Plants that fill cement, feed, flour and fertiliser into bags still stack many of them by hand. They need a palletizing robot arm with a bag gripper. It takes filled bags from a roller conveyor, stacks them on pallets standing anywhere round it, and lays slip sheets between layers without a tool change. Some users will hang larger tools of their own on it. Loads hang below the tool face.

It works indoors in abrasive dust, at 5 to 40 °C, on three shifts, inside a fence. A separate cabinet controls it. If power or air fails, the arm must stay where it is and keep its bag, and each joint must be releasable by hand. The site's fork truck must be able to move the arm.

This is a middle-priced machine. The maker is a machine builder with general machining, fabrication, gear cutting, assembly and paint shops. Its suppliers cover casting, forging, plastics, sheet metal, springs, heat treatment, electronics and drives.

| Target or limit | Value |
|---|---|
| Yearly volume | 150 |
| Reach, turning axis to wrist | 2.8 m |
| Payload, gripper included | 150 kg |
| Turning | full circle, 100°/s |
| Bags | to 50 kg; 600 × 320 × 100–200 mm |
| Conveyor | 60 mm rollers, 100 mm pitch |
| Slip sheets | to 2 kg |
| Pallet places | 1.1–2.2 m from the turning axis |
| Stack | from 150 mm above the floor to 1.8 m |
| Repeatability at the tool face | 2 mm |
| Floor area | 1.35 × 1.35 m |
| Total mass | 3.2 t |
| Arm's foot, to fit existing plinths | 8 × M24 on 800 mm, in pairs 15° apart on the diagonals |
| Tool face | ISO 9409-1-160-6-M10 |
| Truck tines | 160 × 60 mm |
| Supply | 400 V three-phase, air at 6 bar |
| Electrical safety | IEC 60204-1 |

---

**What the stack asks of the arm**

The gripper hangs about 0.8 m below the wrist, so the wrist must work from about 0.96 m above the floor to well over 2.5 m. A four-axis arm that keeps its tool level would stack bags, but it can't turn a gripper on its side to pick up a sheet. I choose six axes.

The lower arm is 1,050 mm. The upper arm is 1,520 mm long and lies 225 mm above the elbow. The shoulder is 240 mm ahead of axis 1. With the lower arm 80° forward and the upper arm 15° down, reach is 240 + 1,034 + 1,468 + 58 = 2,800 mm.

A 750 mm pedestal puts the shoulder 1,550 mm above the floor. The fingers then reach 2.09 m up at the worst pallet distance. Standing on the floor they would reach 1.34 m, and the top layer of a 1.8 m stack would be out of range.

**Keeping the drives off the elbow**

A drive at the elbow is the simple way to move the upper arm. Its reducer alone weighs 53 kg, which adds 0.55 kN m to axis 2 at full lean. Instead, both drives sit at the shoulder. The right one moves the lower arm. The left one moves a 400 mm crank, and a rod parallel to the lower arm carries that motion to the elbow.

The price is that the angle between the two arms must stay within 65° of a right angle. At that limit and the 11 kN m peak the rod carries 11 / (0.4 × cos 65°) = 65 kN. Its 50 mm pins span 84 mm between cheeks: 65 × 84 / 4 = 1.4 kN m, or 111 MPa.

**Carrying the weight without the motors**

Stretched forward, the links and payload load axis 2 with an estimated 7.5 kN m. A main motor gives 26 N m × 212.5 × 0.78 = 4.3 kN m continuously. A balance weight 0.6 m behind the shoulder would need about 1,270 kg and break the mass limit.

Two spring cylinders do it instead. Each holds two nested springs, 36 N/mm together. Compressed 355 mm they give 12.8 kN each, on a 261 mm lever, so the pair gives 6.7 kN m. The worst remainder comes near 45° of lean: 5.3 − 2.9 = 2.4 kN m.

On axis 3, payload and wrist pull with 260 kg × 9.81 × 1.52 m = 3.9 kN m. An iron counterweight on the crank returns about 0.9 kN m. With the other links, an estimated 3.2 kN m is left for the motor.

**Six drives, two motor sizes**

| Axis | Ratio | Demand | Available |
|---|---|---|---|
| 1 | 183 | 100°/s in 0.7 s, for about 3,900 kg m² | 9.8 kN m peak |
| 2 | 212.5 | 2.4 kN m held | 4.3 kN m |
| 3 | 212.5 | 3.2 kN m held | 4.3 kN m |
| 4 | 42 | 0.5 kN m, 150 kg 0.5 m below the wrist as axis 1 starts | 1.0 kN m |
| 5 | 146 | 0.64 kN m, same load at full reach and turning speed | 0.68 kN m |
| 6 | 81 | 0.09 kN m, a bag brought to 190°/s in 0.2 s | 0.39 kN m |

Axes 1, 2, 3, 5 and 6 use bought cycloidal reducers with their own main bearings. Axis 1 sees (260 × 2.8 + 310 × 1.7 + 195 × 0.75) kg m × 9.81 = 14 kN m of tilting, from estimated masses, against a rating of 34 kN m.

A spur idler sets each shoulder motor 344 mm from its reducer, clear of the reducer's cover. Axis 4 uses two spur stages round a hollow spindle, with eccentric bushes to set the output play.

The motors are bought stators and rotors in our own housings. This lets the pinion be cut on the shaft. Its root is only 36 mm across, too small to bore for a stout shaft and key.

**A full circle and still a hard stop**

A fixed stop would take its own width out of the circle. A 50 mm steel pin therefore hangs from the turning frame, and a post on the base pushes it aside. It swings 38° either way before its seat holds it, so the arm stops just past 180° in both directions. In a crash the pin bends and is replaced. The blow is estimated at 5.9 kJ and the pin should absorb 6.5 kJ. A motor still driving at 9.8 kN m adds 0.17 kJ per degree of travel, so the pin's size has to be worked out again with that.

Polyurethane buffers end axis 2 both ways and axis 3 upward; two more stop the upper arm when it falls toward the lower arm. With the lower arm well forward, only the controller limits axis 3 downward.

**Iron where it is hollow, plate where it is flat**

At 150 a year, patterns pay for themselves on large hollow pieces. Base, frame, arms, crank and wrist are sand cast in ductile iron, with 1.2° draft and 3 mm of stock on machined faces. The frame is three castings, so that each fits an ordinary mill. One mandrel aligns both reducer seats before the walls are dowelled.

The pedestal is welded from S235, with a 1,200 mm floor plate and a 920 mm top. Its foot seats are milled after welding. Gears are 16MnCr5, hobbed and case-hardened. Their flanks aren't ground, so each mesh is cut with 0.20 to 0.30 mm of play.

The elbow's rear cover is moulded in ABS. At one per robot its mould pays back slowly.

**Getting under a soft bag**

Suction alone is unreliable on dusty woven bags. Two combs of seven 14 mm fingers, at 100 mm pitch, pass between the rollers. Each comb's cylinder holds 1,180 N × 0.145 m = 171 N m. Half a 50 kg bag at the fingertips, with half the clamp pad's 480 N on top, asks for 80 N m.

A pad presses down from above and leaves 44 to 244 mm for the bag under its two screw heads. There are 360 mm between the finger bars and 660 mm between the end plates. Two 95 N cups on each side lift sheets. The fingers swing 27 mm below their closed level as they open, so a bag drops about 40 mm onto the stack.

**Cables through moving joints**

The harness rises through an 82 mm tube in axis 1 and hangs in a 750 mm loop at the shoulder. It then climbs inside the lower arm and runs through the 56 mm spindle to the wrist. Air and signals loop outside to the gripper.

The resolver and brake boards sit in the base. A battery keeps the turn counts. Motor 1 stands in a shroud with a blower.

**Building and servicing it**

1. Weld and machine the pedestal; build the motors on the bench.
2. Fit the axis 1 reducer from below, then the base, the walls and their dowels.
3. Lower in the arm and crank together, then fit the shoulder reducers, idlers, housings and motors.
4. Pin the rod to the crank. Build the upper arm on the bench, hang it, pin the rod's upper end and bolt on the counterweight.
5. Jack the spring cylinders to length and slide them on. A worn one is exchanged whole.
6. Fit harness, fork pockets and gripper; fill the oil and calibrate at the gauge holes.

**Check against the brief**

- Yearly volume: processes suit 150; cost not costed.
- Reach: met, 2,800 mm.
- Payload: met by calculation for loads that hang centrally, up to 0.3 m below the tool face; axis 5 has little in hand there, as the wrist's own parts add to its 0.64 kN m. That lasts only while axis 1 turns, and the peak is 1.75 kN m; the motor's heating has to be worked out.
- Full circle: met, 180° each way. 100°/s: needs 3,050 rpm at motor 1; to be tested.
- Bags and conveyor: met on size and finger force; grip on soft bags to be tested.
- Slip sheets: met on force, 190 N against 20 N; laying them on low layers close to the pedestal is to be tested.
- Pallet places and stack: met, except behind the base. The floor cables come down there 0.7 m from the turning axis, so the wrist must stay about 1.25 m out. The guard reaches 0.69 m too, so moving the cables alone is no cure. Question to the buyer: may the places from 1.1 to 1.25 m stay empty there, or is a shorter connector bay worth a new base pattern? With the fingers 150 mm above the floor the wrist works from about 0.9 m outward.
- Repeatability: to be tested. Gear play on axis 1 gives 2 × 0.30 / 105 / 37 × 2,800 = 0.43 mm; the other joints add to it.
- Floor area: met, 1.20 m square on the floor; the guard over the connectors overhangs one side by 88 mm.
- Mass: met, 2,850 kg.
- Foot: met, 8 × M24 on 800 mm in pairs 15° apart. Tool face: met on its six M10 on 160 mm and its 100 mm pilot; missed on the outside, which is 190 mm and must become the standard's 200 mm. Tines: met, pockets 200 × 110 mm inside; the tines must be set about 1.04 m apart. Question to the buyer: can the truck lift up to 2,850 kg there?
- Supply: met; from it the cabinet must also make 24 V, and 230 V for the blower.
- IEC 60204-1: socket, panel, pedestal, blower and all six motors have an earth terminal each; to be tested.
- Dust, temperature and three-shift life: to be tested, once the springs' fatigue life is worked out.
- Power or air loss: the arm stays put by calculation, as axis 3's brake holds 32 × 212.5 = 6.8 kN m against 3.2 kN m. Valves trap the gripper's air; how long that keeps a bag is to be tested. Trapped air seeps away in the end, so keeping the bag is missed. Each finger cylinder needs a spring-applied end lock that holds its rod drawn in against at least 80 / 0.145 = 550 N. The eyes are 349 mm apart with the fingers shut, and a plain 63 mm cylinder already fills that. The rear eye can't move out, as its post stands less than 2 mm from the other comb's arm. A 50 mm cylinder is 20 mm shorter and still gives 0.7 × 990 N × 0.145 m = 100 N m; whether one with a lock fits, and on what posts, has to be worked out. A button frees each brake by hand. The buttons need 24 V, so the cabinet needs a rechargeable 24 V, 7 Ah battery to feed them when the power fails; it isn't in the model yet. A large brake takes 24 W / 24 V = 1 A, so a joint can be held free for hours. The arm must be slung first.

Weak spots, all still open:

- The stop pin and buffers are not crash tested. All but the small elbow buffers must be, at full load and speed.
- The small elbow buffers can't stop a fast upward overrun; only the controller's limit guards that end. This limit, on the angle between the two arms as axis 2 can reach it too, and the downward one on axis 3 are therefore safety-rated, cut the drives and drop the brakes; how early has to be worked out, and may cost range at full speed.
- The gripper can strike the forearm beyond 100° of axis 5, so the controller holds the axis within that while the gripper is on.
- After a full-speed overrun the rod's bearings are replaced and the reducer is inspected. The crank's buffers can load the rod with up to 2.9 kJ / 0.059 / (0.4 m × cos 65°) = 290 kN on average, far above 65 kN; pins, bearings and eyes have to be worked out for the peak.
- The first crank casting must be sectioned beside the rod slot, where it may be porous.

**Falling bags and overruns: still open**

The model below has no finger locks, no battery for the brake buttons and no 200 mm tool face yet. No arm is released before these are in, the safety-rated limits on axis 3 and on the angle between the arms are set and the stops have passed their crash tests. The buyer must also have answered on the places behind the base and on the truck.

design.py (build123d, millimetres) builds the pieces and their assembly, and ends with product, the parts list, where each made piece names the folder of its shop programs. Its other words: bodies: what moves as one, the first standing still; joins: how the copies of a body hold; joints: a tree, each at 0 in the pose drawn; stops: copies that meet at the end of a range; loops: pins that close a linkage; couples: gears, screws, belts and cables; followers: pushed along until they touch; springs: their two ends; cables: drawn only; order: each copy with the way it comes from, and how far; show: about six seconds of the product at work; stands: false if it is held, hung or bolted down; mounted: what a wall, door or bench holds; pushed: stays until it is moved on; yearly: how many are made in a year; spec: the ratings, loads, sizes and flows of such a product; drives: what moves each axis; tools: tool points with their payload; tolerances: datums, sizes and fits that matter, by piece. Part 1 of 5:

FILE: design.py
"""Six-axis parallel-rod robot, 2.8 m reach and 150 kg payload, on a pedestal, with a bag gripper."""

import math
from collections import defaultdict
from contextlib import contextmanager
from functools import cache

from build123d import *


# ---------------------------------------------------------------- skeleton
PEDESTAL_H = 750
SHOULDER = (240, 800)  # axes 2 and 3: ahead of axis 1, above the foot
LOWER_ARM = 1050
CRANK = 400
ELBOW_RISE = 225
UPPER_ARM = 1520
WRIST = 200
TURN, LEAN, DROOP, TWIST = -5, 27, 47, -5

DRAFT = 1.2  # sand castings
STOCK = 3  # on machined faces
LEAD_IN = 1
PRESS, DRIVEN, SHRUNK = 0.04, 0.07, 0.08  # interference on a ground shaft, on a turned one, and of a stator in its heated housing
FIT, HOUSED = 0.012, 0.02  # interference of a bearing on a k5 seat, and in an N7 housing
REAM = 0.03  # a hardened dowel is driven into a hole so much under its size, and slides in one so much over
SHIM, FLOAT = 1, 0.5  # room for the shims that set a taper roller bearing; end play behind a bearing that floats
SLIP, WIDE_SLIP = 0.04, 0.1  # play of a pilot or a sliding seat; of a large or milled one
SLIDING, WAVE = 0.01, 1.5  # play of an outer ring that slides in its seat; room for the wave spring behind it
# The flanks aren't ground, so the teeth leave room for 0.1 % of growth and 0.1 of run-out from the quench, and for the play of pilots and seats
BACKLASH = {1.25: 0.1, 2: 0.12, 2.5: 0.15}  # taken off each gear's teeth, by module: a mesh has twice as much before it is hardened
CLAMP_HOLE, CLAMP_HEAD = 9, 15  # castings are screwed to the mill's table through such holes

# metric screws: pitch, clearance hole, head, key
SCREWS = {3: (0.5, 3.4, 5.5, 2.5), 4: (0.7, 4.5, 7, 3), 5: (0.8, 5.5, 8.5, 4), 6: (1, 6.6, 10, 5), 8: (1.25, 9, 13, 6), 10: (1.5, 11, 16, 8),
          12: (1.75, 13.5, 18, 10), 16: (2, 17.5, 24, 14), 20: (2.5, 22, 30, 17), 24: (3, 25, 36, 19)}
# DIN 472 circlips by bore: thickness, groove, its width, lug, ring's width, gap
CIRCLIPS = {32: (1.2, 33.7, 1.3, 5.4, 3.2, 6.6), 52: (2, 55, 2.15, 6.7, 4.7, 7.6)}


# ---------------------------------------------------------------- outlines
def polar(radius, angle, about=(0, 0)):
    return (about[0] + radius * math.cos(math.radians(angle)), about[1] + radius * math.sin(math.radians(angle)))


def circle_of(count, diameter, start=0.0, about=(0, 0)):
    return [polar(diameter / 2, start + 360 * k / count, about) for k in range(count)]


def moved(points, by):
    return [(u + by[0], v + by[1]) for u, v in points]


def grid(us, vs):
    return [(u, v) for u in us for v in vs]


def both(value):
    return (-value, value)


def disc(diameter, at=(0, 0)):
    return Face(Wire.make_circle(diameter / 2, Plane((*at, 0))))


def belt(*wheels, inset=0.0):
    """The outline of a belt laid anticlockwise round circles (u, v, r); a negative r is a hollow corner."""
    wheels = [(Vector(u, v), r - inset) for u, v, r in wheels]
    runs = []
    for (a, ra), (b, rb) in zip(wheels, wheels[1:] + wheels[:1]):
        out = math.degrees(math.atan2((b - a).Y, (b - a).X) - math.acos((ra - rb) / (b - a).length))
        runs.append((a + Vector(polar(ra, out)), b + Vector(polar(rb, out)), out))
    edges = []
    for (centre, r), before, after in zip(wheels, runs[-1:] + runs, runs):
        sweep = (after[2] - before[2]) % 360 if r > 0 else -((before[2] - after[2]) % 360)
        edges += [Edge.make_three_point_arc(before[1], centre + Vector(polar(r, before[2] + sweep / 2)), after[0]), Edge.make_line(after[0], after[1])]
    return Face(Wire(edges))


def rounded(*corners):
    """A polygon, anticlockwise, through corners (u, v) or (u, v, radius)."""
    points, ends = [Vector(c[0], c[1]) for c in corners], []
    for k, corner in enumerate(corners):
        here, radius = points[k], corner[2] if len(corner) > 2 else 0
        back, on = (points[k - 1] - here).normalized(), (points[(k + 1) % len(points)] - here).normalized()
        half = math.acos(back.dot(on)) / 2
        leg = radius / math.tan(half)
        ends.append((here + back * leg, here + (back + on).normalized() * (radius / math.sin(half) - radius) if radius else None, here + on * leg))
    edges = []
    for (start, middle, end), following in zip(ends, ends[1:] + ends[:1]):
        edges += [Edge.make_three_point_arc(start, middle, end)] if middle is not None else []
        edges += [Edge.make_line(end, following[0])] if (end - following[0]).length > 1e-6 else []
    return Face(Wire(edges))


def mirrored(*half):
    """A polygon from the corners of its right half, given from the bottom up."""
    return rounded(*half, *[(-c[0], *c[1:]) for c in half[::-1] if c[0]])


def rect(u0, u1, v0, v1, radius=0):
    (u0, u1), (v0, v1) = sorted((u0, u1)), sorted((v0, v1))
    return rounded((u0, v0, radius), (u1, v0, radius), (u1, v1, radius), (u0, v1, radius))


def square(side, radius=0, at=(0, 0)):
    return rect(at[0] - side / 2, at[0] + side / 2, at[1] - side / 2, at[1] + side / 2, radius)


def octagon(across, corner):
    half = across / 2
    return mirrored((half - corner, -half), (half, corner - half), (half, half - corner), (half - corner, half))


def gear_outline(module, teeth):
    """20 degree involute teeth; a gap lies on +u."""
    angle, pitch = math.radians(20), module * teeth / 2
    foot, tip = math.hypot(pitch - module, module / math.tan(angle)), pitch + module

    def flank(radius, gap, side):
        roll = math.acos(min(pitch * math.cos(angle) / radius, 1))
        half_gap = (math.pi * module / 4 + BACKLASH[module] / 2) / pitch + math.tan(roll) - roll - math.tan(angle) + angle
        return polar(radius, 360 * gap / teeth + side * math.degrees(half_gap))

    def rounding(share, out, gap, side):
        """A point between the root's flat and the flank's foot, as the hob's rounded tip leaves it."""
        radius, width = root + share * (foot - root), 0.27 * module + out * (flank(foot, 0, 1)[1] - 0.27 * module)
        return polar(radius, 360 * gap / teeth + side * math.degrees(width / radius))

    edges, root, waist = [], pitch - 1.25 * module, 0.55 * foot + 0.45 * tip
    for k in range(teeth):
        edges += [Edge.make_three_point_arc(flank(foot, k, -1), rounding(0.3, 0.66, k, -1), rounding(0, 0, k, -1)),
                  Edge.make_line(rounding(0, 0, k, -1), rounding(0, 0, k, 1)),
                  Edge.make_three_point_arc(rounding(0, 0, k, 1), rounding(0.3, 0.66, k, 1), flank(foot, k, 1)),
                  Edge.make_three_point_arc(*[flank(r, k, 1) for r in (foot, waist, tip)]),
                  Edge.make_line(flank(tip, k, 1), flank(tip, k + 1, -1)),
                  Edge.make_three_point_arc(*[flank(r, k + 1, -1) for r in (tip, waist, foot)])]
    return Face(Wire(edges))


# ---------------------------------------------------------------- solids
# An outline on axis X is drawn in (y, z), on Y in (x, z), on Z in (x, y). A way such as "-X" is the side that a tool or screw comes from.
UNIT = {"X": Vector(1, 0, 0), "Y": Vector(0, 1, 0), "Z": Vector(0, 0, 1)}
HERE = Location()


def sign(way):
    return 1 if way[0] == "+" else -1


def side(axis, s):
    return ("+" if s > 0 else "-") + axis


def toward(way):
    return UNIT[way[1]] * sign(way)


def level_plane(axis, level):
    return {"X": Plane.YZ.offset(level), "Y": Plane.XZ.offset(-level), "Z": Plane.XY.offset(level)}[axis]


def point(axis, level, at=(0, 0)):
    return level_plane(axis, level).from_local_coords(tuple(at))


def on(way, level, at=(0, 0), turn=0.0):
    """The place whose z points that way, and whose x is turned from u toward v."""
    return Plane(point(way[1], level, at), x_dir=point(way[1], 0, polar(1, turn)), z_dir=toward(way)).location


def prism(outline, axis, start, end, draft=0.0, edge=0.0):
    """An outline drawn out from one level to another, narrowing by the draft, with the far edge rounded."""
    face, reach = level_plane(axis, start) * outline, UNIT[axis] * (end - start)
    face = face if face.normal_at().dot(reach) > 0 else -face
    solid = Solid.extrude_taper(face, reach, draft) if draft else Solid.extrude(face, reach)
    return solid.fillet(edge, solid.faces().sort_by(Axis((0, 0, 0), reach))[-1].edges()) if edge else solid


def drawn(outline, axis, low, high, edge=0.0, parting=0.0):
    """A pattern's body: widest at the parting, with draft both ways."""
    return prism(outline, axis, parting, high, DRAFT, edge).fuse(prism(outline, axis, parting, low, DRAFT, edge))


def spun(outline, axis="Z", at=(0, 0)):
    """An outline in (radius, level) turned about the axis."""
    return on("+" + axis, 0, at) * Solid.revolve(Plane.XZ * outline, 360, Axis.Z)


def rod(diameter, axis, start, end, at=(0, 0)):
    return prism(disc(diameter, at), axis, start, end)


def blended(side_view, plan, axis, radius):
    """A link that is parted at x = 0: its side view, cut to its plan (seen along the axis), with all edges rounded."""
    reach = plan.bounding_box().max.X + 5
    body = (drawn(side_view, "X", -reach, reach) & prism(plan, axis, -2000, 2000)).solid()
    flanks = [f for f in body.faces() if abs(f.normal_at().X) > 0.5]
    edges = [e for f in flanks for e in f.edges()]
    return body.fillet(radius, [e for e in edges if sum(e.is_same(other) for other in edges) == 1])


def remove(*solids):
    add(list(solids), mode=Mode.SUBTRACT)


# ---------------------------------------------------------------- features
FEATURES = []  # each feature below enters itself here, and the shop programs read their sizes from it


def feature(kind, **sizes):
    FEATURES.append({"kind": kind, "frame": HERE, **sizes})


def plate(outline, thickness, *windows):
    """Sheet or plate, lying on z = 0."""
    feature("plate", outline=outline, thickness=thickness, windows=windows)
    extrude(outline.cut(*windows) if windows else outline, thickness, dir=(0, 0, 1))


def block(outline, start, end):
    """A piece that is milled from a block."""
    feature("block", way="+Z", top=end, bottom=start, outline=outline)
    add(prism(outline, "Z", start, end))


def folded(path, thickness, radius, height):
    """A strip that stands on z = 0 and is bent at the corners of the path, which is its right-hand face."""
    feature("folded", path=path, thickness=thickness, radius=radius, height=height)
    points = [Vector(p) for p in path]
    runs = [(b - a).normalized() for a, b in zip(points, points[1:])]
    right, left = [], []
    for k, here in enumerate(points):
        before, after = runs[max(k - 1, 0)], runs[min(k, len(runs) - 1)]
        bend = before.cross(after).Z
        inner = here + UNIT["Z"].cross(before + after) * (thickness / (1 + before.dot(after)))
        right.append((here.X, here.Y, radius + thickness * (bend > 0) if abs(bend) > 1e-6 else 0))
        left.append((inner.X, inner.Y, radius + thickness * (bend < 0) if abs(bend) > 1e-6 else 0))
    extrude(rounded(*right, *left[::-1]), height, dir=(0, 0, 1))


def stepped(start, steps, outward, lead, cones=()):
    """The line (radius, z) along steps (diameter, up to z), with a chamfer on each corner that stands out; those numbered in `cones` taper up from the step before."""
    line, sizes = [], [None, *[d for d, _ in steps], None]
    for k, (d, end) in enumerate(steps):
        drops = [lead if other is None else min(lead, outward * (d - other) / 4) for other in (sizes[k], sizes[k + 2])]
        first, last = [min(c, (end - start) / 3) if c > 0.2 and d else 0 for c in drops]
        line += [] if k in cones else [(d / 2 - outward * first, start), (d / 2, start + first)] if first else [(d / 2, start)]
        line += [(d / 2, end - last), (d / 2 - outward * last, end)] if last else [(d / 2, end)]
        start = end
    return line


def turned(start, outside, inside=None, lead=LEAD_IN, cones=()):
    """A turned blank along z: steps (diameter, up to z) outside and inside."""
    inside = inside or [(0, outside[-1][1])]
    feature("turned", start=start, outside=outside, inside=inside, lead=lead, cones=cones)
    line = stepped(start, outside, 1, lead, cones) + stepped(start, inside, -1, lead)[::-1]
    revolve(Plane.XZ * Face(Wire.make_polygon(line)), Axis.Z)


def bored_out(start, inside):
    """A bore that is turned in stock of another shape."""
    feature("turned", start=start, outside=None, inside=inside, lead=LEAD_IN)
    remove(spun(Face(Wire.make_polygon([(0, start), *stepped(start, inside, -1, LEAD_IN), (0, inside[-1][1])]))))


def circlip_groove(bore, start):
    """DIN 472."""
    _, diameter, width, *_ = CIRCLIPS[bore]
    feature("groove", bore=bore, diameter=diameter, start=start, width=width)
    remove(rod(diameter, "Z", start, start + width))


def toothed(module, teeth, start, end):
    feature("teeth", module=module, teeth=teeth, start=start, end=end)
    remove(prism(disc(module * (teeth + 4)).cut(gear_outline(module, teeth)).face(), "Z", start, end))


def keyway(width, reach, start, end):
    feature("keyway", width=width, reach=reach, start=start, end=end)
    remove(prism(rect(0, reach, *both(width / 2)), "Z", start, end))


def keyseat(width, diameter, depth, start, end):
    pocketed("+X", diameter / 2 + 1, diameter / 2 - depth, belt((0, start + width / 2, width / 2), (0, end - width / 2, width / 2)))


def faced(way, level, outline, frame=HERE):
    """A pad milled flat."""
    feature("face", way=way, top=level + 3 * STOCK * sign(way), bottom=level, outline=outline, frame=frame)
    remove(frame * prism(outline, way[1], level, level + 3 * STOCK * sign(way)))


def pocketed(way, top, bottom, outline):
    feature("pocket", way=way, top=top, bottom=bottom, outline=outline)
    remove(prism(outline, way[1], top, bottom))


def spigot(way, top, bottom, diameter, reach, lead=True):
    """All within the diameter `reach` is milled away round a spigot, which has a lead-in unless its mate has."""
    feature("spigot", way=way, top=top, bottom=bottom, diameter=diameter, reach=reach, lead=lead)
    r, depth = diameter / 2, abs(top - bottom)
    rim = [(r - LEAD_IN, 3 * STOCK), (r - LEAD_IN, 0), (r, -LEAD_IN)] if lead else [(r, 3 * STOCK)]
    remove(on(way, top) * spun(rounded((r, -depth), (reach / 2, -depth), (reach / 2, 3 * STOCK), *rim)))


def bored(way, top, bottom, diameter, at=((0, 0),), seat=False, frame=HERE):
    """A round pocket or a counterbore; a seat is finished to H7 and has a lead-in at its top."""
    feature("bore", way=way, top=top, bottom=bottom, diameter=diameter, at=at, seat=seat, frame=frame)
    r, depth = diameter / 2, abs(top - bottom)
    mouth = [(r, -LEAD_IN), (r + LEAD_IN, 0)] if seat else [(r, 0)]
    tool = spun(rounded((0, -depth), (r, -depth), *mouth, (0, 0)))
    remove(*[frame * on(way, top, p) * tool for p in at])


def drill_shape(diameter, depth):
    return spun(rounded((0, -depth - 0.3 * diameter), (diameter / 2, -depth), (diameter / 2, 0), (0, 0)))


def drilled(way, top, depth, diameter, at, blind=False, reamed=False, frame=HERE, clamps=False):
    feature("hole", way=way, top=top, depth=depth, diameter=diameter, at=at, blind=blind, reamed=reamed, frame=frame, clamps=clamps)
    tool = drill_shape(diameter, depth) if blind else rod(diameter, "Z", 0, -depth)
    remove(*[frame * on(way, top, p) * tool for p in at])


def sunk(way, top, at, depth=8):
    """Room for the heads of the screws that hold a casting on the mill, under a face that is milled."""
    feature("hole", way=way, top=top, depth=depth, diameter=CLAMP_HEAD, at=at, blind=True, reamed=False, clamps=True)
    remove(*[on(way, top, p) * drill_shape(CLAMP_HEAD, depth) for p in at])


def cleared(way, top, depth, size, at, frame=HERE):
    drilled(way, top, depth, SCREWS[size][1], at, frame=frame)


def tapped(way, top, depth, size, at, through=False, pitch=None, frame=HERE):
    """Blind threads are drilled two pitches deeper."""
    pitch = pitch or SCREWS[size][0]
    core = round(size - pitch + 0.01, 1) if size - pitch < 13 else round(2 * (size - pitch)) / 2
    feature("thread", way=way, top=top, depth=depth, size=size, pitch=pitch, core=core, at=at, through=through, frame=frame)
    tool = rod(size, "Z", 0, -depth) if through else rod(size, "Z", 0, -depth).fuse(drill_shape(core, depth + 2 * pitch))
    remove(*[frame * on(way, top, p) * tool for p in at])


def threaded(size, start, end):
    """An outside thread on the upper end of a turned piece."""
    feature("outside thread", size=size, pitch=SCREWS[size][0], start=start, end=end)


SPOT_FACE, GAUGE_PIN = 2, 6


def oil_port(way, level, wall, at):
    """M20 x 1.5, with a flat for its sealing ring."""
    bored(way, level, level - sign(way) * SPOT_FACE, 28, [at])
    tapped(way, level - sign(way) * SPOT_FACE, wall - SPOT_FACE, 20, [at], through=True, pitch=1.5)


def gauge_hole(way, top, at, frame=HERE):
    """Each axis has two, one on each side of its joint: a gauge's pins enter both when it stands at its zero."""
    drilled(way, top, 8, GAUGE_PIN, [at], blind=True, reamed=True, frame=frame)


# ================================================================ pedestal
FLOOR_PLATE, FLOOR_CORNER, FLOOR_T = 1200, 200, 30
SHELL, SHELL_CORNER, SHELL_T = 830, 125, 10
TOP_PLATE, TOP_CORNER, TOP_T = 920, 160, 40
FOOT_SEAT, TOP_CLAMPS = 2, circle_of(8, 620, 22.5)  # the four seats are milled so deep after welding
SHELL_H = PEDESTAL_H + FOOT_SEAT - FLOOR_T - TOP_T
RIB_W = 130
ANCHORS = grid(both(180), both(545)) + grid(both(545), both(180)) + grid(both(440), both(440))
FOOT_BOLTS = [polar(400, 45 + 90 * k + half) for k in range(4) for half in both(7.5)]  # the robot's standard foot: 8 x M24 on 800
FOOT_DOWELS, FOOT_DOWEL = circle_of(2, 800, 45), 20  # one is round and one relieved; a robot that is taken off goes back to the same place
PEDESTAL_EARTH = (-160, -410)  # under the base
REGULATOR_AT, REGULATOR_HOLES = (135, 545), grid(both(36), (22,))
REGULATOR_SCREWS = moved(REGULATOR_HOLES, (REGULATOR_AT[0], REGULATOR_AT[1] - FLOOR_T))


def make_floor_plate():
    with BuildPart() as part:
        plate(octagon(FLOOR_PLATE, FLOOR_CORNER), FLOOR_T, disc(620))
        cleared("+Z", FLOOR_T, FLOOR_T, 24, ANCHORS)
    return part.part


def make_pedestal_shell(regulator=False):
    half, flat = SHELL / 2, SHELL / 2 - SHELL_CORNER
    with BuildPart() as part:
        folded([(-half, 0), (-half, -flat), (-flat, -half), (flat, -half), (half, -flat), (half, 0)], SHELL_T, 15, SHELL_H)
        if regulator:
            tapped("-Y", -half, SHELL_T, 6, REGULATOR_SCREWS, through=True)
    return part.part


def make_rear_shell():
    return make_pedestal_shell(regulator=True)


def make_pedestal_rib():
    with BuildPart() as part:
        plate(rounded((0, 0), (RIB_W - 20, 0), (RIB_W, 20), (RIB_W, SHELL_H - 20), (RIB_W - 20, SHELL_H), (0, SHELL_H)), SHELL_T)
    return part.part


def foot_outline(more=0):
    return rounded((358 - more, -105 - 1.5 * more, 8 + more), (428 + more, -78 - more, 22 + more), (428 + more, 78 + more, 22 + more), (358 - more, 105 + 1.5 * more, 8 + more))


def make_top_plate():
    with BuildPart() as part:
        plate(octagon(TOP_PLATE, TOP_CORNER), TOP_T, disc(560))
        drilled("+Z", TOP_T, TOP_T, CLAMP_HOLE, TOP_CLAMPS, clamps=True)
        for k in range(4):
            pocketed("+Z", TOP_T, TOP_T - FOOT_SEAT, Rot(0, 0, 45 + 90 * k) * foot_outline(3))
        tapped("+Z", TOP_T - FOOT_SEAT, TOP_T - FOOT_SEAT, 24, FOOT_BOLTS, through=True)
        tapped("+Z", TOP_T, 10, 5, [PEDESTAL_EARTH])
        drilled("+Z", TOP_T - FOOT_SEAT, 28, FOOT_DOWEL - REAM, FOOT_DOWELS, blind=True, reamed=True)
    return part.part


# ================================================================ base
BASE_PARTING = 4
RIM_R, RIM_Z, TEETH_R, TEETH_Z, NOTCHES = 376, 135, 328, 170, 24
LUG_Z = 95
NECK_R, NECK_Z, NECK_T = 176, 255, 35
NECK_PILOT, NECK_SCREWS = 140, circle_of(16, 240)
POST_ANGLE, POST_W, POST_Z, POST_THREADS = 6, 100, 300, grid((0,), (24, 84))
POST_R, POST_T = RIM_R + 20, 80  # the stop pin's tip moves outward as it bends, and stays on the post
CHEEK_X, CHEEK_T, CHEEK_Y, CHEEK_Z = 276, 24, -655, 155
PANEL_Y, PANEL_T = -500, 5
PANEL_SCREWS = grid(both(239), (22, 100)) + grid(both(95), (136,))
BAY_FLOOR_T, BAY_SCREWS = 2, grid(both(252), (-480,))
CLAMP_SPAN = 92  # between a harness clamp's screws
BASE_CLAMP, TUNNEL_Z = (0, -275), RIM_Z - 14
GUARD_SCREWS = grid((-200, 0, 200), (-470,)) + grid(both(200), (-415,))
BLOCK_AT = Rot(0, 0, -27) * Pos(286, 0, RIM_Z)
BLOCK_SCREWS = grid((0,), both(80))
EARTH_BAR, EARTH_FEET, EARTH_WAYS = (-135, -445), grid(both(58), (0,)), [10 * k - 45 for k in range(10)]  # under the tunnel's roof
BASE_CLAMPS = circle_of(4, 600, 80)


def clamp_screws(at=(0, 0)):
    return moved(grid(both(CLAMP_SPAN / 2), (0,)), at)


@cache
def base_skin():
    with BuildPart() as part:
        add(spun(rounded((0, BASE_PARTING), (RIM_R + 3, BASE_PARTING), (RIM_R, RIM_Z, 3), (250, RIM_Z, 40), (NECK_R + 2, 180, 20), (NECK_R, NECK_Z + STOCK), (0, NECK_Z + STOCK))))
        tooth = prism(rounded((TEETH_R, -29, 5), (RIM_R - 2.5, -33, 5), (RIM_R - 2.5, 33, 5), (TEETH_R, 29, 5)), "Z", RIM_Z - 5, TEETH_Z, 3, 3)
        add([Rot(0, 0, 360 * k / NOTCHES) * tooth for k in range(NOTCHES)])
        add(Rot(0, 0, POST_ANGLE) * prism(rect(POST_R - POST_T, POST_R, *both(POST_W / 2 + 6), 14), "Z", BASE_PARTING, POST_Z, DRAFT, 6))
        add([Rot(0, 0, 45 + 90 * k) * drawn(foot_outline(), "Z", -STOCK, LUG_Z + STOCK, parting=BASE_PARTING) for k in range(4)])
        box = prism(rect(*both(CHEEK_X + 2), CHEEK_Y - 10, -250, 6), "Z", BASE_PARTING, CHEEK_Z + 5, DRAFT)
        box &= prism(rounded((CHEEK_Y, BASE_PARTING - 1), (-240, BASE_PARTING - 1), (-240, RIM_Z - 20), (-395, CHEEK_Z, 30), (-575, CHEEK_Z, 30), (-615, CHEEK_Z - 20, 20)), "X", -300, 300)
        add(box)
    return part.part


@cache
def base_cores():
    room = spun(rounded((0, -50), (350, -50), (353, BASE_PARTING), (351, RIM_Z - 22, 15), (243, RIM_Z - 22, 40), (NECK_R - 22, 168, 30), (NECK_R - 23, NECK_Z - NECK_T - STOCK, 8),
                        (NECK_PILOT / 2 - STOCK, NECK_Z - NECK_T - STOCK), (NECK_PILOT / 2 - STOCK - 2, NECK_Z + 50), (0, NECK_Z + 50)))
    tunnel = drawn(rect(*both(CHEEK_X - 2 * CHEEK_T), PANEL_Y - 10, -200, 10), "Z", -50, TUNNEL_Z, parting=BASE_PARTING)
    tunnel -= [rod(70, "Z", -60, RIM_Z, p) for p in FOOT_BOLTS if p[1] < -300]
    porch = drawn(rect(*both(CHEEK_X - CHEEK_T + 2), CHEEK_Y - 50, PANEL_Y + 10), "Z", -50, CHEEK_Z + 2, parting=BASE_PARTING)
    porch -= prism(rounded((PANEL_Y + 2, -60), (0, -60), (0, 200), (PANEL_Y, 200), (PANEL_Y, BASE_PARTING)), "X", -300, 300)
    return [room.fuse(tunnel, porch)]


def make_base():
    with BuildPart() as part:
        add(base_skin())
        remove(*base_cores())
        drilled("+Z", RIM_Z, 24, CLAMP_HOLE, BASE_CLAMPS, clamps=True)
        for k in range(4):
            faced("-Z", 0, Rot(0, 0, 45 + 90 * k) * rect(350, 435, -110, 110))
        bored("-Z", NECK_Z - NECK_T - STOCK - 1, NECK_Z - NECK_T, 30, NECK_SCREWS)
        bored("-Z", TUNNEL_Z - 1, TUNNEL_Z + SPOT_FACE, 28, moved(EARTH_FEET, EARTH_BAR))  # left bare
        tapped("-Z", TUNNEL_Z + SPOT_FACE, 14, 6, moved(EARTH_FEET, EARTH_BAR))
        faced("+Z", NECK_Z, disc(2 * NECK_R + 10))
        bored("+Z", NECK_Z, NECK_Z - NECK_T - STOCK - 1, NECK_PILOT, seat=True)
        bored("+Z", TEETH_Z + 1, LUG_Z, 50, FOOT_BOLTS)
        cleared("+Z", LUG_Z, LUG_Z, 24, FOOT_BOLTS)
        cleared("+Z", NECK_Z, NECK_T, 16, NECK_SCREWS)
        tapped("+Z", 0, 23, 16, BLOCK_SCREWS, through=True, frame=BLOCK_AT)
        tapped("+Z", CHEEK_Z, 14, 8, GUARD_SCREWS)
        tapped("-Y", PANEL_Y, 14, 6, PANEL_SCREWS)
        tapped("-Z", BASE_PARTING, 14, 6, BAY_SCREWS)
        tapped("+Z", RIM_Z, RIM_Z - TUNNEL_Z, 6, clamp_screws(BASE_CLAMP), through=True)
        drilled("-Z", 0, 28, FOOT_DOWEL + REAM, FOOT_DOWELS, blind=True, reamed=True)
        tapped("+X", POST_R, 16, 12, POST_THREADS, frame=Rot(0, 0, POST_ANGLE))
        gauge_hole("+X", POST_R - 5, (0, POST_Z - 30), Rot(0, 0, POST_ANGLE))
    return part.part


def make_bay_floor():  # it shuts the electrics' bay where that overhangs the pedestal
    with BuildPart() as part:
        plate(rect(*both(CHEEK_X - 6), PANEL_Y, -TOP_PLATE / 2 - 3, 3), BAY_FLOOR_T, *[disc(SCREWS[6][1], p) for p in BAY_SCREWS])
    return part.part


# ================================================================ frame: turning plate, side walls and gear housings
# The frame is three castings, so that each fits the mill
MODULE, PINION, IDLER, WHEEL, GEAR_W = 2.5, 17, 87, 84, 28  # the same spur train on axes 1, 2 and 3
IDLER_R, MOTOR_TO_IDLER = MODULE * (WHEEL + IDLER) / 2, MODULE * (PINION + IDLER) / 2
PINION_GAP = 19  # from a main motor's face to its gear train
MOTOR, MOTOR_PILOT, MOTOR_BOLTS = 146, 110, 120
IDLER_PIN, IDLER_PAD, IDLER_HUB = 25, 38, 3


def knee(far, first, second, hand):
    """Where a wheel lies that is `first` from the origin and `second` from the point `far`."""
    span = math.hypot(*far)
    return polar(first, math.degrees(math.atan2(far[1], far[0]) + hand * math.acos(min((span ** 2 + first ** 2 - second ** 2) / (2 * span * first), 1))))


def corners(side_length, at=(0, 0)):
    return grid([at[0] + u for u in both(side_length / 2)], [at[1] + v for v in both(side_length / 2)])


RING_R, RING_Z, RING_BORE, RING_SCREWS = 270, 318, 470, circle_of(32, 504)
DECK_Z, DECK_TOP, DECK_X, DECK_REAR, DECK_FRONT = 345, 430, 332, -275, 305
GEARS_1 = 360  # underside of the axis 1 train
MOTOR_1, MOTOR_1_Z = (213, -213), GEARS_1 + GEAR_W + PINION_GAP
IDLER_1 = knee(MOTOR_1, IDLER_R, MOTOR_TO_IDLER, 1)
BOSS_Z = 525
WALL_X, WALL_SEAT, WALL_RIM = 162, 200, 262
WALL_BOLTS, WALL_DOWELS, WALL_DOWEL = grid((-45, 5, 55, 125, 185, 232), (452,)), grid((-84, 270), (455,)), 16
# Both walls are bolted to the ground pads while one mandrel lies in their two reducer seats with 0.02 of play; the pads are scraped until it turns by hand with the bolts tight.
# Only then are the dowel holes drilled and reamed, through wall and pad together. The three castings are numbered and stay a set
WALL_PAD_X, WALL_PAD_Y, WALL_PAD_Z = 124, (-108, 292), 478
STOP_PIVOT, STOP_PIN, STOP_SWING, STOP_DOWEL, STOP_SEAT, STOP_SEAT_T = (-38, 408), 50, 38, 25, 116, 40
STOP_DOWELS, STOP_SCREWS = grid(both(62), (0,)), grid(both(96), (0,))  # about the pivot
DAMPERS, FILLER_1, DRAIN_1 = grid(both(68), (-165,)), (-200, -170), -39.375  # the drain lies between two of the ring's screws
LEVEL_1, LEVEL_1_X = (MOTOR_1[1], 377), 321
GUIDE_SCREWS, DECK_CLAMP = circle_of(3, 144, 30), (0, 150)
PLATE_CLAMPS = [(-296, -185), (-292, 112), (90, 280), (-90, 280), (-120, -256)]


def deck_outline(inset=0):
    return belt((-DECK_X + 25, DECK_REAR + 25, 25), (80, DECK_REAR - 60, -60), (MOTOR_1[0] - 40, MOTOR_1[1] - 42, 50), (MOTOR_1[0] + 45, MOTOR_1[1] - 42, 50), (IDLER_1[0], IDLER_1[1], 140),
                (DECK_X - 158, 100, 120), (130, DECK_FRONT - 60, 60), (-130, DECK_FRONT - 60, 60), (-DECK_X + 120, 100, 120), inset=inset)


@cache
def turning_plate_skin():
    with BuildPart() as part:
        add(prism(deck_outline(), "Z", DECK_Z, DECK_TOP, DRAFT, 6))
        add(prism(disc(2 * RING_R), "Z", DECK_Z, RING_Z - STOCK, DRAFT))
        add(prism(belt((*IDLER_1, 134), (*MOTOR_1, 75)), "Z", DECK_Z, DECK_Z - 12, 35))
        add(prism(square(182, 26, MOTOR_1), "Z", DECK_Z, BOSS_Z, DRAFT, 4))
        add(prism(rect(-318, -176, DECK_REAR + 6, DECK_REAR + 52, 16), "Z", DECK_TOP - 10, 590, 3, 5))  # the counterweight's guard post
        for s in both(1):
            add(prism(rect(s * WALL_PAD_X, s * (WALL_X + STOCK + 1), *WALL_PAD_Y, 8), "Z", DECK_TOP - 5, WALL_PAD_Z, DRAFT))
        add(prism(rect(-DECK_X - 5, -DECK_X + 40, STOP_PIVOT[0] - STOP_SEAT, STOP_PIVOT[0] + STOP_SEAT, 8), "Z", DECK_Z, DECK_TOP + 5, DRAFT))
        add(prism(rect(LEVEL_1_X - 30, LEVEL_1_X + 0.5, LEVEL_1[0] - 19, LEVEL_1[0] + 19, 5), "Z", DECK_Z, 480, DRAFT, 3))  # the rib with the level plug
    return part.part


@cache
def turning_plate_cores():
    with BuildPart() as room:
        add(prism(deck_outline(22), "Z", GEARS_1 + 2, DECK_TOP - 24))
        add(prism(belt((*IDLER_1, 117), (*MOTOR_1, 45)), "Z", GEARS_1 - 8, GEARS_1 + 4))
        remove(prism(square(190, 0, MOTOR_1), "Z", MOTOR_1_Z - 15, DECK_TOP), rod(64, "Z", GEARS_1 + GEAR_W + IDLER_HUB + 4, DECK_TOP, IDLER_1), rod(IDLER_PAD, "Z", GEARS_1 + GEAR_W - STOCK, DECK_TOP, IDLER_1))
        remove(prism(rect(-DECK_X, -DECK_X + 50, STOP_PIVOT[0] - STOP_SEAT, STOP_PIVOT[0] + STOP_SEAT, 10), "Z", DECK_Z, DECK_TOP), *[rod(36, "Z", DECK_Z, DECK_TOP, p) for p in PLATE_CLAMPS])
        add(prism(disc(RING_BORE - 2 * STOCK), "Z", GEARS_1 + 3, RING_Z - 50, DRAFT))
        add(prism(disc(104), "Z", DECK_TOP - 30, DECK_TOP + 40, DRAFT))
        add(rod(MOTOR_PILOT - 2 * STOCK, "Z", GEARS_1 + 3, MOTOR_1_Z + 10, MOTOR_1))
        add(prism(square(MOTOR + 12, 14, MOTOR_1), "Z", MOTOR_1_Z + STOCK, BOSS_Z + 40, DRAFT))
    return [room.part]


def make_turning_plate():
    with BuildPart() as part:
        add(turning_plate_skin())
        remove(*turning_plate_cores())
        drilled("+Z", DECK_TOP, DECK_TOP - DECK_Z, CLAMP_HOLE, PLATE_CLAMPS, clamps=True)
        faced("-Z", RING_Z, disc(2 * RING_R + 6))
        bored("-Z", RING_Z, GEARS_1 + 4, RING_BORE, seat=True)
        bored("-Z", GEARS_1 + GEAR_W - STOCK - 1, GEARS_1 + GEAR_W, IDLER_PAD + 2, [IDLER_1])
        bored("-Z", GEARS_1 + GEAR_W, GEARS_1 + GEAR_W + 10, IDLER_PIN, [IDLER_1], seat=True)
        tapped("-Z", GEARS_1 + GEAR_W + 10, 32, 20, [IDLER_1], through=True)
        tapped("-Z", RING_Z, 20, 12, RING_SCREWS)
        pocketed("+Z", MOTOR_1_Z + STOCK + 1, MOTOR_1_Z, square(MOTOR + 5, 11, MOTOR_1))
        bored("+Z", MOTOR_1_Z, MOTOR_1_Z - 16, MOTOR_PILOT, [MOTOR_1], seat=True)
        bored("+Z", DECK_TOP, DECK_TOP - 25, 110, seat=True)
        for s in both(1):
            pocketed("+Z", WALL_PAD_Z + 1, DECK_TOP + 2, rect(s * WALL_X, s * (WALL_X + 24), -120, 304, 10))
            tapped(side("X", s), s * WALL_X, WALL_X - WALL_PAD_X, 20, WALL_BOLTS, through=True)
            drilled(side("X", s), s * WALL_X, WALL_X - WALL_PAD_X, WALL_DOWEL - REAM, WALL_DOWELS, reamed=True)
        tapped("+Z", MOTOR_1_Z, 20, 10, corners(MOTOR_BOLTS, MOTOR_1))
        tapped("+Z", DECK_TOP, 24, 16, DAMPERS, through=True)
        tapped("+Z", DECK_TOP, 14, 6, GUIDE_SCREWS + clamp_screws(DECK_CLAMP))
        tapped("+X", LEVEL_1_X, 30, 20, [LEVEL_1], through=True, pitch=1.5)
        gauge_hole("+X", 314.5, (0, 380), Rot(0, 0, POST_ANGLE))
        oil_port("+Z", DECK_TOP, 24, FILLER_1)
        pocketed("+Z", DECK_TOP + 6, DECK_Z - 1, rect(-DECK_X - 24, -DECK_X, STOP_PIVOT[0] - STOP_SEAT - 12, STOP_PIVOT[0] + STOP_SEAT + 12, 11))
        tapped("-X", -DECK_X, 32, 20, [STOP_PIVOT])
        tapped("-X", -DECK_X, 26, 16, moved(STOP_SCREWS, STOP_PIVOT))
        drilled("-X", -DECK_X, 36, STOP_DOWEL - REAM, moved(STOP_DOWELS, STOP_PIVOT), blind=True, reamed=True)
    return part.part


DRUM_R, CASE_WALL = 215, 28
MOTOR_2 = polar(IDLER_R + MOTOR_TO_IDLER, 225, SHOULDER)
IDLER_2 = polar(IDLER_R, 225, SHOULDER)
GEARS_2 = 258  # inner face of the shoulder trains
COVER_X = GEARS_2 + GEAR_W + PINION_GAP
CONE_X, PLUG_X = 385, COVER_X + 48
SHOULDER_SPIGOT, SHOULDER_FLANGE, SHOULDER_SCREWS = 310, 360, circle_of(16, 335, 11.25)
DRUM_SCREWS, DRUM_RIB = [polar(DRUM_R - 14, a, SHOULDER) for a in (-55, -15, 25, 65, 105, 145)], 38  # a round rib runs along the drum at each
CASE_SCREWS = DRUM_SCREWS + [(24, 764), (-95, 700), (-95, 600), (-89, 493), (86, 495), (225, 566)]
SPRING_PIVOT, SPRING_X, SPRING_PIN = (SHOULDER[0], SHOULDER[1] + 265), 280, 45
SPRING_LUG_X = 222
LIFT_X, LIFT_FACE, LIFT_EYE, LIFT_SCREWS = 212, -103, 922, (780, 830, 880)  # the threads in the lifting lug's recess
POCKET_Z, POCKET_H = 755, 150
ARM_SCREWS = grid((-72,), [POCKET_Z + POCKET_H / 2 + v for v in both(32)])
RAIL_SCREWS = grid([SHOULDER[0] + u for u in both(68)], [POCKET_Z + POCKET_H / 2 + v for v in both(32)])
WALL_CLAMPS = [(-20, 850), (165, 492), (315, 548), (10, 915)]
CASE_DOWELS, CASE_DOWEL = [(-95, 650), polar(DRUM_R - 14, 45, SHOULDER)], 10  # they keep the pinion's distance from the idler
FILLER_2, DRAIN_2 = (SHOULDER[0], SHOULDER[1] + 128), (92, 526)  # the oil is filled up to the first
SIDE_PLUG, SIDE_PLUG_X = (145, 685), 380
VENT, VENT_X = Pos(0, *SHOULDER) * Rot(28, 0, 0), 232  # z points through the drum's top
# The stops of axis 2, drawn about the shoulder. An overrun at full speed and load brings 1.55 kJ, rotor and weight included:
# two blocks take it in 3.7 degrees, at 43 % of their height and 160 kN each
ARM_DAMPER, ARM_DAMPER_T, ARM_DAMPER_SCREWS = (50, 90, 40), 5, grid(both(55), (0,))  # width, length and height; its plate
ARM_STOP_T, ARM_STOP_GRIP, ARM_STOP_R, ARM_STOP_SLOPE, ARM_STOP_BACK = 58, 36, 235, 20, 33  # each flank lies so far behind the radius at that slope
ARM_STOP_SCREWS, ARM_STOP_DOWELS, ARM_STOP_DOWEL = grid(both(28), (-293,)), grid(both(22), (-252,)), 20
ARM_STOP_FLANKS = [Rot(0, 0, s * ARM_STOP_SLOPE) * on(side("X", s), -s * ARM_STOP_BACK, (-ARM_STOP_R, ARM_STOP_T - ARM_DAMPER[0] / 2 - 1)) for s in both(1)]


def case_outline(inset=0):
    return belt((*SHOULDER, DRUM_R), (-22, 792, -40), (-72, 702, 38), (-72, 510, 38), (60, 522, 50), inset=inset)


def handed(shape, hand):
    """The left-hand piece is the right-hand one, mirrored."""
    return shape if hand > 0 else shape.mirror(Plane.YZ)


@cache
def side_wall_skin():
    start, rim = WALL_X - STOCK, WALL_RIM + STOCK
    with BuildPart() as part:
        add(prism(case_outline(-2), "X", start, rim, DRAFT))
        add([prism(disc(DRUM_RIB + 4, p), "X", start, rim, DRAFT) for p in DRUM_SCREWS])
        add(prism(rounded((-111, 434, 8), (305, 434, 30), (400, 700), (60, 930, 20), (-60, 940), (-111, 720)), "X", start, WALL_SEAT - 2, DRAFT, 4))
        add(prism(rect(-113, -46, 690, 970, 30), "X", start, rim, DRAFT, 6))  # the lifting lug
        add(prism(belt((*SPRING_PIVOT, 42), (SHOULDER[0] - 50, 985, 25), (SHOULDER[0] + 50, 985, 25)), "X", start, SPRING_LUG_X + STOCK, DRAFT, 4))
    return part.part


@cache
def side_wall_cores():
    with BuildPart() as room:
        add(prism(case_outline(CASE_WALL - 1), "X", WALL_RIM + STOCK + 1, WALL_SEAT + STOCK, DRAFT))
        add(prism(disc(SHOULDER_SPIGOT - 2 * STOCK, SHOULDER), "X", WALL_SEAT + STOCK + 1, WALL_X - STOCK - 1, DRAFT))
        remove(prism(disc(58, IDLER_2), "X", WALL_SEAT, GEARS_2 - IDLER_HUB - 4, DRAFT), prism(disc(IDLER_PAD, IDLER_2), "X", GEARS_2 - IDLER_HUB - 6, GEARS_2 + STOCK, DRAFT))
    with BuildPart() as recess:  # in the lifting lug, with its print
        add(prism(rect(-150, LIFT_FACE, 745, 955, 6), "X", WALL_X - STOCK, WALL_RIM - 10, DRAFT))
        remove(side_wall_skin())
        add(prism(belt((LIFT_X, LIFT_SCREWS[0], 20), (LIFT_X + 50, 872, -30), (LIFT_X, LIFT_EYE, 28), (LIFT_X - 50, 872, -30)), "Y", -125, LIFT_FACE, edge=4))
    return [room.part, recess.part]

def make_side_wall(hand):
    out, back = side("X", hand), side("X", -hand)
    with BuildPart() as part:
        add(handed(side_wall_skin(), hand))
        remove(*[handed(core, hand) for core in side_wall_cores()])
        drilled(out, hand * WALL_SEAT, WALL_SEAT - WALL_X + STOCK, CLAMP_HOLE, WALL_CLAMPS, clamps=True)
        sunk(back, hand * (WALL_X - STOCK), WALL_CLAMPS)
        faced(back, hand * WALL_X, rect(-130, 480, 420, 1120))
        faced(out, hand * WALL_RIM, case_outline(-9))
        faced(out, hand * WALL_RIM, rect(-120, -40, 700, 975))
        faced(out, hand * SPRING_LUG_X, rect(SHOULDER[0] - 90, SHOULDER[0] + 90, SHOULDER[1] + DRUM_R + 3, 1115))
        bored(out, hand * (WALL_SEAT + STOCK + 1), hand * WALL_SEAT, SHOULDER_FLANGE + 4, [SHOULDER])
        bored(back, hand * WALL_X, hand * (WALL_X + 2), SHOULDER_SPIGOT + 2, [SHOULDER])
        bored(out, hand * WALL_SEAT, hand * (WALL_X + 1.5), SHOULDER_SPIGOT, [SHOULDER], seat=True)
        bored(out, hand * WALL_RIM, hand * GEARS_2, IDLER_PAD + 2, [IDLER_2])
        bored(out, hand * GEARS_2, hand * (GEARS_2 - 10), IDLER_PIN, [IDLER_2], seat=True)
        bored(back, hand * WALL_X, hand * (WALL_X + 2), SPRING_PIN + 1, [SPRING_PIVOT])
        bored(out, hand * SPRING_LUG_X, hand * (WALL_X + 1.5), SPRING_PIN, [SPRING_PIVOT], seat=True)
        tapped(out, hand * (GEARS_2 - 10), 32, 20, [IDLER_2])
        tapped(out, hand * WALL_SEAT, 24, 12, [(SHOULDER[0] + u, SHOULDER[1] + v) for u, v in SHOULDER_SCREWS])
        tapped(out, hand * WALL_RIM, 22, 10, CASE_SCREWS)
        tapped(out, hand * WALL_RIM, 28, 16, ARM_SCREWS)
        bored(out, hand * WALL_SEAT, hand * (WALL_SEAT - 4), 32, WALL_BOLTS)
        cleared(out, hand * (WALL_SEAT - 4), WALL_SEAT - 4 - WALL_X, 20, WALL_BOLTS)
        drilled(out, hand * WALL_RIM, 16, CASE_DOWEL - REAM, CASE_DOWELS, blind=True, reamed=True)
        tapped(back, hand * WALL_X, WALL_SEAT - 2 - WALL_X, 20, moved(ARM_STOP_SCREWS, SHOULDER), through=True)
        bored(back, hand * WALL_X, hand * (WALL_X + 3), 36, [(-80, 694)])
        tapped("+Z", DRUM_R + 0.5, CASE_WALL + 1, 10, [(hand * VENT_X, 0)], through=True, pitch=1, frame=VENT)
        gauge_hole("+Y", SHOULDER[0] + DRUM_R + 2, (hand * 180, SHOULDER[1]))
        drilled(out, hand * (WALL_SEAT - 2), WALL_SEAT - 2 - WALL_X, WALL_DOWEL - REAM, WALL_DOWELS, reamed=True)
        drilled(back, hand * WALL_X, 25, ARM_STOP_DOWEL - REAM, moved(ARM_STOP_DOWELS, SHOULDER), blind=True, reamed=True)
        tapped("-Y", LIFT_FACE, 36, 24, [(hand * LIFT_X, LIFT_EYE)])  # for a lifting eye
        tapped("-Y", LIFT_FACE, 22, 16, grid((hand * LIFT_X,), LIFT_SCREWS))
    return part.part


def make_right_wall():
    return make_side_wall(1)


def make_left_wall():
    return make_side_wall(-1)


@cache
def gear_housing_skin():
    with BuildPart() as part:
        add(prism(case_outline(), "X", WALL_RIM - STOCK, COVER_X - 2, DRAFT, 6))
        add([prism(disc(DRUM_RIB, p), "X", WALL_RIM - STOCK, COVER_X, DRAFT, 4) for p in DRUM_SCREWS])
        add(prism(square(MOTOR + 8, 16, MOTOR_2), "X", COVER_X - 10, COVER_X + STOCK, DRAFT))
        add(spun(rounded((0, COVER_X - 6), (186, COVER_X - 6), (180, COVER_X + 22, 25), (125, CONE_X + STOCK, 8), (0, CONE_X + STOCK)), "X", SHOULDER))
        add(prism(disc(62, IDLER_2), "X", COVER_X - 6, PLUG_X, 3, 6))
        add(prism(disc(50, SIDE_PLUG), "X", COVER_X + 10, SIDE_PLUG_X, 3, 4))
        add(prism(disc(46, FILLER_2), "X", CONE_X - 40, CONE_X + STOCK - 1, 3))
    return part.part


@cache
def gear_housing_cores():
    with BuildPart() as room:
        add(prism(case_outline(CASE_WALL), "X", WALL_RIM - STOCK, GEARS_2 + GEAR_W + 3, DRAFT))
        add(prism(case_outline(CASE_WALL), "X", WALL_RIM - STOCK, WALL_RIM - 50, DRAFT))
        add(spun(rounded((0, WALL_RIM), (168, WALL_RIM), (165, COVER_X + 16, 15), (120, CONE_X - 26, 10), (0, CONE_X - 26)), "X", SHOULDER))
        add(rod(44, "X", WALL_RIM, COVER_X + 20, IDLER_2))
        add(prism(disc(MOTOR_PILOT - 2 * STOCK, MOTOR_2), "X", GEARS_2 + GEAR_W, COVER_X + 40, DRAFT))
    return [room.part]


def make_gear_housing(hand):
    out, back = side("X", hand), side("X", -hand)
    with BuildPart() as part:
        add(handed(gear_housing_skin(), hand))
        remove(*[handed(core, hand) for core in gear_housing_cores()])
        faced(back, hand * WALL_RIM, case_outline(-9))
        faced(out, hand * CONE_X, disc(310, SHOULDER))
        pocketed(out, hand * (COVER_X + 50), hand * COVER_X, square(MOTOR + 12, 18, MOTOR_2))
        bored(out, hand * COVER_X, hand * (COVER_X - 17), MOTOR_PILOT, [MOTOR_2], seat=True)
        tapped(out, hand * COVER_X, 20, 10, corners(MOTOR_BOLTS, MOTOR_2))
        tapped(out, hand * CONE_X, 27, 16, RAIL_SCREWS, through=True)
        bored(out, hand * COVER_X, hand * (COVER_X - 11), 20, CASE_SCREWS)
        cleared(out, hand * (COVER_X - 11), COVER_X - 11 - WALL_RIM, 10, CASE_SCREWS)
        oil_port(out, hand * PLUG_X, 29, IDLER_2)
        oil_port(out, hand * SIDE_PLUG_X, 56, SIDE_PLUG)
        oil_port(out, hand * CONE_X, 42, FILLER_2)
        oil_port(out, hand * (COVER_X - 2), 14, DRAIN_2)
        drilled(back, hand * WALL_RIM, 16, CASE_DOWEL + REAM, CASE_DOWELS, blind=True, reamed=True)
    return part.part


def make_right_gear_housing():
    return make_gear_housing(1)


def make_left_gear_housing():
    return make_gear_housing(-1)


def make_arm_stop():
    """Drawn about the shoulder. The lower arm's heels meet its two buffers just past the ends of axis 2."""
    slope = math.radians(ARM_STOP_SLOPE)
    flank = [(depth * math.tan(slope) - ARM_STOP_BACK / math.cos(slope), -depth, 3) for depth in (316, 169)]
    with BuildPart() as part:
        block(mirrored(*flank), 0, ARM_STOP_T)
        bored("+Z", ARM_STOP_T, ARM_STOP_GRIP, 33, ARM_STOP_SCREWS)
        cleared("+Z", ARM_STOP_GRIP, ARM_STOP_GRIP, 20, ARM_STOP_SCREWS)
        drilled("-Z", 0, 28, ARM_STOP_DOWEL + REAM, ARM_STOP_DOWELS, blind=True, reamed=True)
        for face in ARM_STOP_FLANKS:
            tapped("+Z", 0, 13, 6, ARM_DAMPER_SCREWS, frame=face)
    return part.part


# ================================================================ lower arm, crank, rod and counterweight
FOOT_X, FOOT_GAP, FOOT_R = 155, 105, 160
EAR_X, EAR_GAP, EAR_R, EAR_BORE = 145, 102, 88, 82
ARM_WALL = 17
ELBOW = (0, LOWER_ARM)
CARRIER_SCREWS, CARRIER_PILOT = circle_of(12, 160, 15), 110
STUB_SCREWS = circle_of(6, 106, 30)
ARM_CLAMPS = grid((50, 130), (400,)) + grid((10, 80), (800,))
RANGE_2, RANGE_3 = (-70, 85), (-28, 110)
# buffers: diameter, height, stud and its length
BUFFERS = {"Damper": (100, 75, 16, 24), "Crank damper": (80, 65, 12, 20), "Elbow damper": (40, 50, 8, 23)}
HEEL_X, HEEL_FACE, HEEL_R = FOOT_X, ARM_DAMPER[2] - ARM_STOP_BACK - 1, ARM_STOP_R + ARM_DAMPER[1] / 2 + 3  # the draft leaves 1.2 mm to the buffer
CROTCH = ((170, 108), (45, 158))  # the face between the feet
ARM_CLAMP = Pos(0, *CROTCH[0]) * Rot(180 - math.degrees(math.atan2(CROTCH[1][1] - CROTCH[0][1], CROTCH[0][0] - CROTCH[1][0])), 0, 0) * Pos(0, 28, 1.2)  # its ends lie on the drafted face


def lower_arm_body(inset):
    view = belt((0, 0, FOOT_R + 2), (-206, 420, 400), (*ELBOW, EAR_R + 2), (-246, 860, -200), (-206, 400, -200), inset=inset)
    plan = mirrored((150 - inset, -200), (150 - inset, 170, 300), (126 - inset, 340, 300), (126 - inset, 620, 900), (141 - inset, 900, 900), (141 - inset, 1200))
    return blended(view, plan, "Y", 30 - inset)


@cache
def lower_arm_skin():
    with BuildPart() as part:
        add(lower_arm_body(0))
        for s in both(1):
            add(prism(disc(286), "X", s * 128, s * (FOOT_X + STOCK), DRAFT))
            add(prism(disc(140, ELBOW), "X", s * 120, s * (EAR_X + STOCK), DRAFT))
        for s, end in zip(both(1), RANGE_2):  # each heel is drawn as it stands at its end of the range
            heel = [(s * y, z, 6) for y, z in ((HEEL_FACE, -110), (HEEL_FACE, -HEEL_R), (HEEL_FACE + 44, 4 - HEEL_R), (HEEL_FACE + 112, -66))]
            add(Rot(end + s * ARM_STOP_SLOPE, 0, 0) * drawn(rounded(*heel[::s]), "X", *both(HEEL_X)))
    return part.part


@cache
def lower_arm_cores():
    with BuildPart() as room:
        add(lower_arm_body(ARM_WALL) & prism(rounded((-100, 350), (-22, 350), (7, 232), (55, 180), (220, 115), (220, 932), (-100, 932)), "X", -200, 200))
        remove(prism(rounded((-40, 415), (20, 440, 10), (12, 530, 10), (-40, 570)), "X", -200, 200))  # the back is thicker where the crank's buffers meet it
        add(drawn(rounded((-300, -215, 30), (300, -215, 30), (300, 160, 20), (CROTCH[0][0], 160), CROTCH[0], (*CROTCH[1], 60), (-12, 212, 60), (-42, 335, 20), (-300, 335, 30)), "X", -FOOT_GAP, FOOT_GAP))
        add(drawn(rect(-140, 160, LOWER_ARM - 97, LOWER_ARM + 140, 20), "X", -EAR_GAP, EAR_GAP))
        add(prism(rect(-55, 55, 30, 120, 30), "Z", 110, 240))  # cable ways
        add(prism(rect(-50, 50, -32, 55, 30), "Z", 900, 970))
        add(prism(disc(232), "X", -FOOT_GAP + 1, -FOOT_X - 30, DRAFT))
        add(prism(disc(84), "X", FOOT_GAP - 1, FOOT_X + 30, DRAFT))
        for s in both(1):
            add(prism(disc(EAR_BORE - 2 * STOCK, ELBOW), "X", s * (EAR_GAP - 1), s * (EAR_X + 30), DRAFT))
    return [room.part]


def make_lower_arm():
    with BuildPart() as part:
        add(lower_arm_skin())
        remove(*lower_arm_cores())
        for s in both(1):
            way = side("X", s)
            drilled(way, s * 142, 45, CLAMP_HOLE, ARM_CLAMPS, clamps=True)
            faced(way, s * FOOT_X, disc(300))
            faced(way, s * EAR_X, disc(150, ELBOW))
            bored(way, s * EAR_X, s * (EAR_GAP - 1), EAR_BORE, [ELBOW], seat=True)
            tapped(way, s * EAR_X, 22, 10, [(u, LOWER_ARM + v) for u, v in STUB_SCREWS])
        bored("+X", FOOT_X, FOOT_X - 10, CARRIER_PILOT + 1)
        bored("+X", FOOT_X - 10, FOOT_GAP - 1, 90, seat=True)
        tapped("+X", FOOT_X, FOOT_X - FOOT_GAP, 16, CARRIER_SCREWS, through=True)
        bored("-X", -FOOT_X, -FOOT_X + 29, 250 - HOUSED, seat=True)
        bored("-X", -FOOT_X + 29, -FOOT_GAP + 1, 238)
        tapped("+Z", 0, 12, 6, clamp_screws(), frame=ARM_CLAMP)
        gauge_hole("+Y", FOOT_R, (113, 0))
    return part.part


HUB_X, HUB_R, CRANK_X = 100, 112, 120
ROD_X, ROD_EYE, ROD_HEAD, ROD_SLOT = 36, 62, 70, 42
ROD_PIN, PIN_SEAT, PIN_BORE, PIN_HEAD = (-CRANK, 0), 76, 60, 70
SEAT_TILT, SEAT_CENTRE = 22, (-580, 88)
SEAT = Pos(0, *SEAT_CENTRE) * Rot(90 - SEAT_TILT, 0, 0)  # the counterweight's seat: z points out of it
WEIGHT_SCREWS = {16: grid(both(60), (-52,)), 20: grid(both(84), (46,))}  # the smaller pair lies in the flanks of the rod's slot
WEIGHT_BOLTS, WEIGHT_DOWELS, WEIGHT_DOWEL = WEIGHT_SCREWS[16] + WEIGHT_SCREWS[20], grid(both(84), (-10,)), 16  # the dowels take the shear
# Two buffers on the crank's cheeks meet the lower arm just past 65 degrees between axes 2 and 3. They take the 2.9 kJ of a loaded arm that falls from level
# in 3.4 degrees, at 45 % of their height; the castings are still clear there
CRANK_PAD = Pos(0, -463, 129) * Rot(-19, 0, 0)
CRANK_DAMPERS = [CRANK_PAD * Rot(0, s * DRAFT, 0) * Pos(s * 80, 0, 0) for s in both(1)]
CRANK_CLAMPS = [(-170, -45), (-290, -115), (-250, 5), (-320, -40)]


def seat_point(across, out):
    p = (SEAT * Pos(0, across, out)).position
    return (p.Y, p.Z)


@cache
def crank_skin():
    view = belt((0, 0, HUB_R + 2), (-200, 250, -200), (*seat_point(52, -21), 26), (*seat_point(-54, -21), 26), (-290, -92, 92))
    plan = mirrored((CRANK_X, -700), (CRANK_X, -345, 150), (HUB_X - 3, -265, 150), (HUB_X - 3, 200))
    with BuildPart() as part:
        add(blended(view, plan, "Z", 10))
        for s in both(1):
            add(prism(disc(2 * HUB_R - 16), "X", s * 85, s * (HUB_X + STOCK), DRAFT))
        remove(prism(belt((-562, -22, 32), (-498, -62, 32)), "X", CRANK_X + 1, CRANK_X - 46, 5, 16))  # the hollow in its right edge
    return part.part


@cache
def crank_cores():
    with BuildPart() as room:
        add(prism(belt((-150, -42, 72), (-440, 22, 66), (-400, -55, 40), (-292, -88, 72)), "X", *both(HUB_X - 24)))
        for s in both(1):
            remove(rod(104, "X", s * ROD_SLOT, s * CRANK_X, ROD_PIN))
        remove(rod(2 * HUB_R - 10, "X", *both(HUB_X)))
        add(prism(belt((-535, 75, 26), (-440, 40, 45)), "X", -66, 66))
        add(drawn(rounded((-CRANK, -76, 70), (-70, 103, 20), (-70, 215, 20), (-680, 215, 20), (-680, 56, 20), (-556, 11, 60)), "X", -ROD_SLOT, ROD_SLOT))
        add(Pos(0, -378, -138) * Rot(-30, 0, 0) * prism(disc(128), "Z", 45, -50, 2))  # the window underneath
        add(drawn(disc(CARRIER_PILOT - 2 * STOCK), "X", -HUB_X - 30, HUB_X + 30))
    return room.solids()
